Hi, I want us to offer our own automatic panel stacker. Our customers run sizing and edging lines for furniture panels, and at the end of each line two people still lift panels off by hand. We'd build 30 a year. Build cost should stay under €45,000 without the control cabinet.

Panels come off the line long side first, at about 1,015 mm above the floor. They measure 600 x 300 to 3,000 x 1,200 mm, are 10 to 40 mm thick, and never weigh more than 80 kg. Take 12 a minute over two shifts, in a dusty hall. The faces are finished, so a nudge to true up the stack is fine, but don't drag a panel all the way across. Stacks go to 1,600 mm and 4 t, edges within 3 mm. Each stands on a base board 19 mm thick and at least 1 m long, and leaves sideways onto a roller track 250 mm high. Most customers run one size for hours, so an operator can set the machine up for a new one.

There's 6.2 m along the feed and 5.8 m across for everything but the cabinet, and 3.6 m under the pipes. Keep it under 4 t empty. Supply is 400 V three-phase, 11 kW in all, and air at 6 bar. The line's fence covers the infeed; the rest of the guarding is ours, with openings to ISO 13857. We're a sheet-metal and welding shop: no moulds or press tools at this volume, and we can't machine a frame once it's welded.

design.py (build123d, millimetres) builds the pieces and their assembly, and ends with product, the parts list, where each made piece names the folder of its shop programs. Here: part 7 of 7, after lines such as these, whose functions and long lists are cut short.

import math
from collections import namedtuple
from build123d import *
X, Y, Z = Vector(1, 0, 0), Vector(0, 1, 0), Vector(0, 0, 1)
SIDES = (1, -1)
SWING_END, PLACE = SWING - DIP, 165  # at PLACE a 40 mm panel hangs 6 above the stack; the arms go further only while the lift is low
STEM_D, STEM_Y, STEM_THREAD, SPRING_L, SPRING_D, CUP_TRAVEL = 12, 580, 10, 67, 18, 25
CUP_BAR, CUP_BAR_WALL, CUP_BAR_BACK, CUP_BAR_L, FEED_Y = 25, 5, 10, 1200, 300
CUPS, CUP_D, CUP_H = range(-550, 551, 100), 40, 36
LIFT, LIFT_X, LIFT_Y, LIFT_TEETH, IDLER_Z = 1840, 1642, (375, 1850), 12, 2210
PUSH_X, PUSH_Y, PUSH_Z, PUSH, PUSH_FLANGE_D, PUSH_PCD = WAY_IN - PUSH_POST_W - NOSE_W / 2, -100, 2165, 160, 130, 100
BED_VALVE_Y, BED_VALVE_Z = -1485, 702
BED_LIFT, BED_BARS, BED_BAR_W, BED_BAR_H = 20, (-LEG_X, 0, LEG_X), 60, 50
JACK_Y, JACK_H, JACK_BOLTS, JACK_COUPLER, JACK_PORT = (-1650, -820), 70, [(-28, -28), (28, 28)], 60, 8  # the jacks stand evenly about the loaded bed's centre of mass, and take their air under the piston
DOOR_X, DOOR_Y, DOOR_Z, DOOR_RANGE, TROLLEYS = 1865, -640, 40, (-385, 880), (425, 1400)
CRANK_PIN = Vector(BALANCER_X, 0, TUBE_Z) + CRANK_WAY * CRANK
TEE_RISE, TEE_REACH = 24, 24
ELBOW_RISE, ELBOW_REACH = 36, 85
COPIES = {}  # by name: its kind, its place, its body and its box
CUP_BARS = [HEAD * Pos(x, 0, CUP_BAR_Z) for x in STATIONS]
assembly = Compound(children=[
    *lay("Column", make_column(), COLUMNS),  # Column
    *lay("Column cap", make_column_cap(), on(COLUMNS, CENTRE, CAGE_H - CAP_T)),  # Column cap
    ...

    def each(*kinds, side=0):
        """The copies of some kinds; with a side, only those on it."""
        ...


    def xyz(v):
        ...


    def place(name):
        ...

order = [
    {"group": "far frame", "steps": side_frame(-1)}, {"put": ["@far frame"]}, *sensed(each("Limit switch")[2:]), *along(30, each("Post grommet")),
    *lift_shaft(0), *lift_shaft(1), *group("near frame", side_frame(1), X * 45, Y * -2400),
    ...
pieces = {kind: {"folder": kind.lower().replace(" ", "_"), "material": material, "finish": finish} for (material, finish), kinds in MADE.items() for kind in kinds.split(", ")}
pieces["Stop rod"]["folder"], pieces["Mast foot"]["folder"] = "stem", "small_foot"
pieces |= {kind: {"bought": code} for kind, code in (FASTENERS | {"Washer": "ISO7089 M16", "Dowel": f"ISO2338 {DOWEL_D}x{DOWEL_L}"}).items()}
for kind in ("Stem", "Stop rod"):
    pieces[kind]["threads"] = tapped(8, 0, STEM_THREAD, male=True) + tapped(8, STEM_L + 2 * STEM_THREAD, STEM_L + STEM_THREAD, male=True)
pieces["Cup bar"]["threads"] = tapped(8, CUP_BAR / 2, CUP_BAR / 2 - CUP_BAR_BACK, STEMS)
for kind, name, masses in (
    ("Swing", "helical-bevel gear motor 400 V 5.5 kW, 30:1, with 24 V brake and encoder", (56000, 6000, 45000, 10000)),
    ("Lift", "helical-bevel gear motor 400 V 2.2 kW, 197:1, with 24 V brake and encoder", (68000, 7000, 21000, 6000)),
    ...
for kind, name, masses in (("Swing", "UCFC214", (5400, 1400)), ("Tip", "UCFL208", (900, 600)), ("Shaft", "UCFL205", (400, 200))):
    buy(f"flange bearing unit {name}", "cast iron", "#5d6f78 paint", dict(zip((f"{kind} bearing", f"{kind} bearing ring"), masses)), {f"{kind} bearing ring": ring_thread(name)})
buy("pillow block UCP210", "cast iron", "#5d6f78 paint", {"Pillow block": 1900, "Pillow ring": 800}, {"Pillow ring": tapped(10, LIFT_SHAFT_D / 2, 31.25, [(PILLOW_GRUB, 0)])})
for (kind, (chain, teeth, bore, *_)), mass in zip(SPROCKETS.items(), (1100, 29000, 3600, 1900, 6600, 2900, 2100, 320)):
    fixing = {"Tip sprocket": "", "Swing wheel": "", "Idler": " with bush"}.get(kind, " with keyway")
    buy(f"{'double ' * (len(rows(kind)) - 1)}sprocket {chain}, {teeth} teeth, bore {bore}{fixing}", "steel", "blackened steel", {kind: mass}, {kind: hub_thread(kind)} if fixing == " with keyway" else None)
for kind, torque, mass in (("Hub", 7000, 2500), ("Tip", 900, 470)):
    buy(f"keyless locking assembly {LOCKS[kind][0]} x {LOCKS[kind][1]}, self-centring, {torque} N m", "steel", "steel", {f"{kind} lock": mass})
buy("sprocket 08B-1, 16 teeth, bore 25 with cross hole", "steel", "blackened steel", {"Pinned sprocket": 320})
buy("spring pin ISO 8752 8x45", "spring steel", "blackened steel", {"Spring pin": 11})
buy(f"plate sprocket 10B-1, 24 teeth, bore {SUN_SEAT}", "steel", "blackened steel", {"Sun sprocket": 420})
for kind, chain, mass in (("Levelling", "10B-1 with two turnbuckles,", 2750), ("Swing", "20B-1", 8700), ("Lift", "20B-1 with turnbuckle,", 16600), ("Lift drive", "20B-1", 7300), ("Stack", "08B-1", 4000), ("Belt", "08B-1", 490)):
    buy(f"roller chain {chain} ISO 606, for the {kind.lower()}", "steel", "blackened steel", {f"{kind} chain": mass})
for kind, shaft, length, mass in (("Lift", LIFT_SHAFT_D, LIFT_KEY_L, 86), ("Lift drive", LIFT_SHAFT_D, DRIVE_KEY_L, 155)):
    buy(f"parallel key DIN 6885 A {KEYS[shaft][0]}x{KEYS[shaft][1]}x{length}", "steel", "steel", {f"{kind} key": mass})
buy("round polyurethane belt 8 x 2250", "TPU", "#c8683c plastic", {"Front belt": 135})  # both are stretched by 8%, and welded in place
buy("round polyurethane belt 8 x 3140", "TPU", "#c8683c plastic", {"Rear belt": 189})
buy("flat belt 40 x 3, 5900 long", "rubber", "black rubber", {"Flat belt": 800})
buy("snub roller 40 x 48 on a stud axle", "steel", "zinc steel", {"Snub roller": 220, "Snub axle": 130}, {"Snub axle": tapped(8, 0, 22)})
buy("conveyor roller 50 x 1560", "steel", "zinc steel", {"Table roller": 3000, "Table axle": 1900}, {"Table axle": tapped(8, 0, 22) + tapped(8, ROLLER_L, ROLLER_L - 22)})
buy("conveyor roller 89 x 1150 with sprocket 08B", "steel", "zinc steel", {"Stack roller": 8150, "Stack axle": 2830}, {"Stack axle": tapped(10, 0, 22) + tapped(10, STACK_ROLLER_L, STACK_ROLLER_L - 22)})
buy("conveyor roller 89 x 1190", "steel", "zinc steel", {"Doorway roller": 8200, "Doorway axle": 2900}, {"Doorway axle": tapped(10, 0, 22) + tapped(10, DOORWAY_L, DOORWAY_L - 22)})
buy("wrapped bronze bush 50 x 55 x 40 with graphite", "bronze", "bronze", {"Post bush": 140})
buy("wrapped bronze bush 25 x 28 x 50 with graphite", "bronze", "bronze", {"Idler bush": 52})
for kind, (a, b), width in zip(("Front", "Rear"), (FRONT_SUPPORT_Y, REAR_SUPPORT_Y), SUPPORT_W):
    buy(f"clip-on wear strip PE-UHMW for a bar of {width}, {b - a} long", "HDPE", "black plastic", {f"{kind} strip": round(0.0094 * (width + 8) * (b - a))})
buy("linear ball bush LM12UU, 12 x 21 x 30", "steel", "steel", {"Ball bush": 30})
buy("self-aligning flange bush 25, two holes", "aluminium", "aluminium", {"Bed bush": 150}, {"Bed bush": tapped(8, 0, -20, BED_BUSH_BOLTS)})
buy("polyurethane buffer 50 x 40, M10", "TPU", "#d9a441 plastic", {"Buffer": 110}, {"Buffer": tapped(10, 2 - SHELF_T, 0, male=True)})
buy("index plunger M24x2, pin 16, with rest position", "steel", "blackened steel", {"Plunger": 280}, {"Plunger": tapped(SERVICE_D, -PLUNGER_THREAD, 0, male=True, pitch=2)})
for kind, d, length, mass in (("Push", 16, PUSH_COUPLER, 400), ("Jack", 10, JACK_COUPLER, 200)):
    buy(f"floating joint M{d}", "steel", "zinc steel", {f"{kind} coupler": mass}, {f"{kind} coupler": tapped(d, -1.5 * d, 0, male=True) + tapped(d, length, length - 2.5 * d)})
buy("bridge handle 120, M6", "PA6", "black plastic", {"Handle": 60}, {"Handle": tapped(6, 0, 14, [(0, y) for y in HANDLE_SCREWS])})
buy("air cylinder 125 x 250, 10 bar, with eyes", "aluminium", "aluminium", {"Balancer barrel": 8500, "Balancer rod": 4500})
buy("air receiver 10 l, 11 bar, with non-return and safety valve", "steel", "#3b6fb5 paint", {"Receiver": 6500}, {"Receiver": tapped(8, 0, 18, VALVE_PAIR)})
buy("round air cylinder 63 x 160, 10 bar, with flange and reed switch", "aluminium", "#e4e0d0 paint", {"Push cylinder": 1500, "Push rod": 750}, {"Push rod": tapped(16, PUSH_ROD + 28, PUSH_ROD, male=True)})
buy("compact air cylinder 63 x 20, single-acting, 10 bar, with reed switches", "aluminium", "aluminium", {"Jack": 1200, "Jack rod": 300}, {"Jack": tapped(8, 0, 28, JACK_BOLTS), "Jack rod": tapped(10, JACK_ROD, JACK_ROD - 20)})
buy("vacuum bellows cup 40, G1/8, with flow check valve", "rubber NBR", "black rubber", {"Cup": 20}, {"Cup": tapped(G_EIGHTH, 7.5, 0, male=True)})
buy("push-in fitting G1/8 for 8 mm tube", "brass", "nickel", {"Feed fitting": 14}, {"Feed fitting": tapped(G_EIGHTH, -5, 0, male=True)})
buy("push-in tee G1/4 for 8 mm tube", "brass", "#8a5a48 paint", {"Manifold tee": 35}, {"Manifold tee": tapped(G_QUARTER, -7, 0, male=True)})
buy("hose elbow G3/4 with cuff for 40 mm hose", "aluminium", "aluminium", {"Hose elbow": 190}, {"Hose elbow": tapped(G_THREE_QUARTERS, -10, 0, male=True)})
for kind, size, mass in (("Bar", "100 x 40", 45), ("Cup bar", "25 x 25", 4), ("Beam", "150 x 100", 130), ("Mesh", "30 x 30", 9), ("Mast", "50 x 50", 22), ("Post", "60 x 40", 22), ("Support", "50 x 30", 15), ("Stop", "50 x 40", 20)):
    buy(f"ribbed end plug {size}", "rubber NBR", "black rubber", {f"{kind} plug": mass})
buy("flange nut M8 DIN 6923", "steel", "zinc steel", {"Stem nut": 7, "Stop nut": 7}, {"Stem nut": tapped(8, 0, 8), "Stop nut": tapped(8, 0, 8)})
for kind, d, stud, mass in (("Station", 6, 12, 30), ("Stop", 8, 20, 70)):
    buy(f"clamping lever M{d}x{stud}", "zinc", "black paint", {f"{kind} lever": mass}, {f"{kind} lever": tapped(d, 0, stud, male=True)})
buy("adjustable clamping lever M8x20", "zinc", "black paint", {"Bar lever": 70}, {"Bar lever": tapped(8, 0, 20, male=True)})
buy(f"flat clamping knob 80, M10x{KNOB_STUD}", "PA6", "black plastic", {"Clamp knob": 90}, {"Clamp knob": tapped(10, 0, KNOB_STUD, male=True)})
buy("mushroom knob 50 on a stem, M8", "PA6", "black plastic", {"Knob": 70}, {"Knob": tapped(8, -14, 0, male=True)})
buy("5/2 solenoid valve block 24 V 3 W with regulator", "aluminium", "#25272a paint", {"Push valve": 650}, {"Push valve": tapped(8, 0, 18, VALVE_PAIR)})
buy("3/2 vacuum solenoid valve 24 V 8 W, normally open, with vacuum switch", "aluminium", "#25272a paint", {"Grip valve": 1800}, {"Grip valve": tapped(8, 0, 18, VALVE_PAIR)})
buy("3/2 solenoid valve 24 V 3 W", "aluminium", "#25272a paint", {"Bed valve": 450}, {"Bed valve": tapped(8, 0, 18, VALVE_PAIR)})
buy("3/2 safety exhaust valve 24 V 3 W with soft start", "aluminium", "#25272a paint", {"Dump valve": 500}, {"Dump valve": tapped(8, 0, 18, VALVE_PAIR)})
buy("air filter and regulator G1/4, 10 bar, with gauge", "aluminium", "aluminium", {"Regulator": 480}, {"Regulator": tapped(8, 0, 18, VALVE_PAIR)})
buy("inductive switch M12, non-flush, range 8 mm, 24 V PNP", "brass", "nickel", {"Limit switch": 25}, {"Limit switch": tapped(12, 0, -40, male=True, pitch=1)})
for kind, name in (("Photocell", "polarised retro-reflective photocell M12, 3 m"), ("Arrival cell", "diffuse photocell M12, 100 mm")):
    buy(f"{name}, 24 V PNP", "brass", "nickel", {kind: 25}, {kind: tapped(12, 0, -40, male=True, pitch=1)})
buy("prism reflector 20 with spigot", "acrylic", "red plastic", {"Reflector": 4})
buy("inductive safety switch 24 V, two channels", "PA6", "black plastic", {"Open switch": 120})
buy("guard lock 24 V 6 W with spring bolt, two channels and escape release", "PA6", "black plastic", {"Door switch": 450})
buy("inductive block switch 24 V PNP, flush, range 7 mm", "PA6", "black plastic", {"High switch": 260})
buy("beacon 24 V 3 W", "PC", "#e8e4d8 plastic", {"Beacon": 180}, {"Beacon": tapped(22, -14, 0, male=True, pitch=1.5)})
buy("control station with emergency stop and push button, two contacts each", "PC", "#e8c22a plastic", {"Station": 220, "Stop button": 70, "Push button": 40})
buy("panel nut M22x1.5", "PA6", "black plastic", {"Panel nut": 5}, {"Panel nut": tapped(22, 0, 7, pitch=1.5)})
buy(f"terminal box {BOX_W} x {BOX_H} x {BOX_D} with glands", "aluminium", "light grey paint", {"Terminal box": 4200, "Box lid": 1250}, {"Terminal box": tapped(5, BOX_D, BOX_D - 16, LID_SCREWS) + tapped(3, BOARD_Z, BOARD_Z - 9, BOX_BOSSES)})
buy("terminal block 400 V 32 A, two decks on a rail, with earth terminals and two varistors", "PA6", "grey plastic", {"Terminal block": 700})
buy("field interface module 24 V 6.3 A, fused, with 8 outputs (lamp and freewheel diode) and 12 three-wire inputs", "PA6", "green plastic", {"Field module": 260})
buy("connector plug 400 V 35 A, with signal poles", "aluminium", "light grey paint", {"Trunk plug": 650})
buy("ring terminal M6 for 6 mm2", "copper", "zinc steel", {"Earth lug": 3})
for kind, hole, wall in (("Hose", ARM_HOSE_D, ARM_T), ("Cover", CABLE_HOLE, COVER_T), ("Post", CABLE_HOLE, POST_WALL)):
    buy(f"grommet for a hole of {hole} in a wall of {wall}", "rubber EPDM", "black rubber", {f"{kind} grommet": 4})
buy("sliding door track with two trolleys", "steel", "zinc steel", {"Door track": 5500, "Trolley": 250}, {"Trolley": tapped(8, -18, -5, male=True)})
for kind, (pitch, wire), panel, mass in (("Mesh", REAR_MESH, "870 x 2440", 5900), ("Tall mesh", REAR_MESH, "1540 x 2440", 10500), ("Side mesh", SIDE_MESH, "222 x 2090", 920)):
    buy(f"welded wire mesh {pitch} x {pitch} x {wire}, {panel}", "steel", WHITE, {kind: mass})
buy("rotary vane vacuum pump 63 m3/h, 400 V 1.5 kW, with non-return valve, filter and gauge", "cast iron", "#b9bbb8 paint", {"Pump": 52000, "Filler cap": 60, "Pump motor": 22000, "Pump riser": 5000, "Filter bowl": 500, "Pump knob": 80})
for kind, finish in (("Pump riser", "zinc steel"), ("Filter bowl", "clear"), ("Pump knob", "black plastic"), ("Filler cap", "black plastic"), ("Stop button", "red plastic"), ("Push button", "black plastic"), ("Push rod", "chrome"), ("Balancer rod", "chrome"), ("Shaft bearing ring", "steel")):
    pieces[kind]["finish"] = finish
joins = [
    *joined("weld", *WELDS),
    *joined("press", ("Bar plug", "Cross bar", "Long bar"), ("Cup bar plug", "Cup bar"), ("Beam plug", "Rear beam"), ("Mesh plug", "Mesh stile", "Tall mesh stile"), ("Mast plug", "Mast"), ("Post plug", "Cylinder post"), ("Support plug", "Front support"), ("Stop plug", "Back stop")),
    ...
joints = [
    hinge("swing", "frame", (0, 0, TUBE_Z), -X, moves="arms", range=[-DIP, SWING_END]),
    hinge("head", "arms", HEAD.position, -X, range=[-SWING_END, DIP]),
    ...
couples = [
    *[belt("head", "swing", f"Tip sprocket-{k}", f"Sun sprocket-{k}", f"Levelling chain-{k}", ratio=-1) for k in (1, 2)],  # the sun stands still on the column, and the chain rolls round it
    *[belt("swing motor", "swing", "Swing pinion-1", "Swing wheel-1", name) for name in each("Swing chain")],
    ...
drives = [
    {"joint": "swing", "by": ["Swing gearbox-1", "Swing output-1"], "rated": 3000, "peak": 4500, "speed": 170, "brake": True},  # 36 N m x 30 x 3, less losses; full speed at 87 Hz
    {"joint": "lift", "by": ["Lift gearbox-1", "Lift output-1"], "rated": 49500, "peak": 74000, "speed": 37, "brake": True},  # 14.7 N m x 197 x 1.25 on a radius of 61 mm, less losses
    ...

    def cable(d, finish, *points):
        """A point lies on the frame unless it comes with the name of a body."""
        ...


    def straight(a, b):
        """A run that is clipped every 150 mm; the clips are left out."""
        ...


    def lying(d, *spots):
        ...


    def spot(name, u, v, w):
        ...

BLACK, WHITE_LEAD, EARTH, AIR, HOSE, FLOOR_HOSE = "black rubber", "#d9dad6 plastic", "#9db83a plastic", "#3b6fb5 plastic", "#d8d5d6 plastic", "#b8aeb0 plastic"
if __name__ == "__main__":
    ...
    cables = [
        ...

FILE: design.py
        cable(8, AIR, spot("Regulator-2", -25, 0, 25), spot("Regulator-2", -60, -20, 30), (-1540, -170, 150), *lying(8, (-1450, -210), (-1370, -340)), (-1380, -620, 250), (-1410, -900, 490), (-1430, -1330, 600), spot("Bed valve-1", -70, 0, 35), spot("Bed valve-1", -30, 0, 25)),
        *[cable(8, AIR, spot("Bed valve-1", 0, 0, 45), spot("Bed valve-1", 0, -10, 110), *straight((-1300, BED_VALVE_Y, 660), (place(jack).X - 200, BED_VALVE_Y, 660)), (place(jack).X - 130, (BED_VALVE_Y + place(jack).Y) / 2, 660), spot(jack, -90, 0, JACK_PORT), spot(jack, -39, 0, JACK_PORT))
          for jack in each("Jack")],
        *[cable(8, BLACK, *[spot(f"Push valve-{k}", s * u, v, out) for out in (45, 80)], *[(s * x, y, z) for x, y, z in way], *[spot(f"Push cylinder-{k}", 0, s * out, port) for out in (80, 39)])
          for k, s in enumerate(SIDES, 1) for u, v, way, port in ((25, 15, [(1370, -50, 1920), (1430, -110, 2000)], -28), (25, -15, [(1360, -90, 1900), (1425, -240, 1990)], -195))],
    ]

    product = {
        "name": "Swing-arm vacuum panel stacker",
        "yearly": 30,
        "pieces": pieces,
        "bodies": {body: [name for name, copy in COPIES.items() if copy.body == body] for body in dict.fromkeys(copy.body for copy in COPIES.values())},
        "joins": joins,
        "joints": joints,
        "couples": couples,
        "loops": [{"between": ["balancer rod", "arms"], "at": xyz(CRANK_PIN), "axis": xyz(X)}],
        "springs": [{"copy": name, "from": [COPIES[stem].body, xyz(place(name))], "to": ["head", xyz(place(name) + Z * SPRING_L)]} for name, stem in zip(each("Stem spring"), each("Stem"))],
        "drives": drives,
        "tools": [{"on": "Cup bar-9", "at": xyz(CUP_BARS[8].position - Z * (CUP_BAR + CUP_H)), "payload_kg": 80}],
        "cables": cables,
        "order": order,
        "show": [
            {"move": {"door": DOOR_RANGE[1]}, "seconds": 0.5},
            {"move": {"swing": 15, "bed": -BED_LIFT, "belt motor": -540, "lift": LIFT - 40}, "seconds": 1.1},
            {"move": {"swing": 0, "bed": 0, "roller motor": 720}, "seconds": 0.6},
            {"move": {"swing": PLACE}, "seconds": 1.4},
            {"move": {"swing": 110, "squaring": PUSH}, "seconds": 0.6},
            {"move": {"swing": 0, "squaring": 0, "lift": LIFT - 80}, "seconds": 0.8},
            {"move": {"lift": 0}, "seconds": 0.8},
            {"move": {"door": DOOR_RANGE[0]}, "seconds": 0.5},
            {"move": {"stack motor": 360, "doorway roller": 360}, "seconds": 0.5},
        ],
        "stands": False,
        "mounted": each("Column foot", "Post foot", "Bearing foot", "Stand foot", "Small foot", "Mast foot", "Leg foot", "Lift motor bracket", "Doorway bracket", "Pump"),  # on floor anchors, but for the pump, which stands on its own feet
        "carries": [{"on": each("Cup bar"), "newtons": 800}, {"on": each("Stack axle"), "newtons": 40000}],  # one panel, and a full stack of chipboard
        "tolerances": {"together": [["Tube flange", "Spigot flange"], *[[arm, mate] for arm in ("Near arm", "Far arm") for mate in ("Tube flange", "Stub flange")], ["Tube flange", "Stub flange"]]},  # the dowel holes
        "spec": {
            "grams": 3000000,
            "volts": 400,
            "watts": 11000,
            "flows": [  # from a cup through its bar, and from a tee through the manifold; the 0.6 bar are suction, below the room's pressure
                {"of": "air", "bar": 0.6, "in": xyz(spot("Cup-1", 0, 0, -24)[1]), "out": xyz(spot("Feed fitting-1", 0, 0, 15)[1]), "bore": 3},
                {"of": "air", "bar": 0.6, "in": xyz(spot("Manifold tee-1", 0, TEE_REACH - 4, TEE_RISE)[1]), "out": xyz(spot("Hose elbow-1", 0, 5 - ELBOW_REACH, ELBOW_RISE)[1]), "bore": 6},
            ],
        },
    }
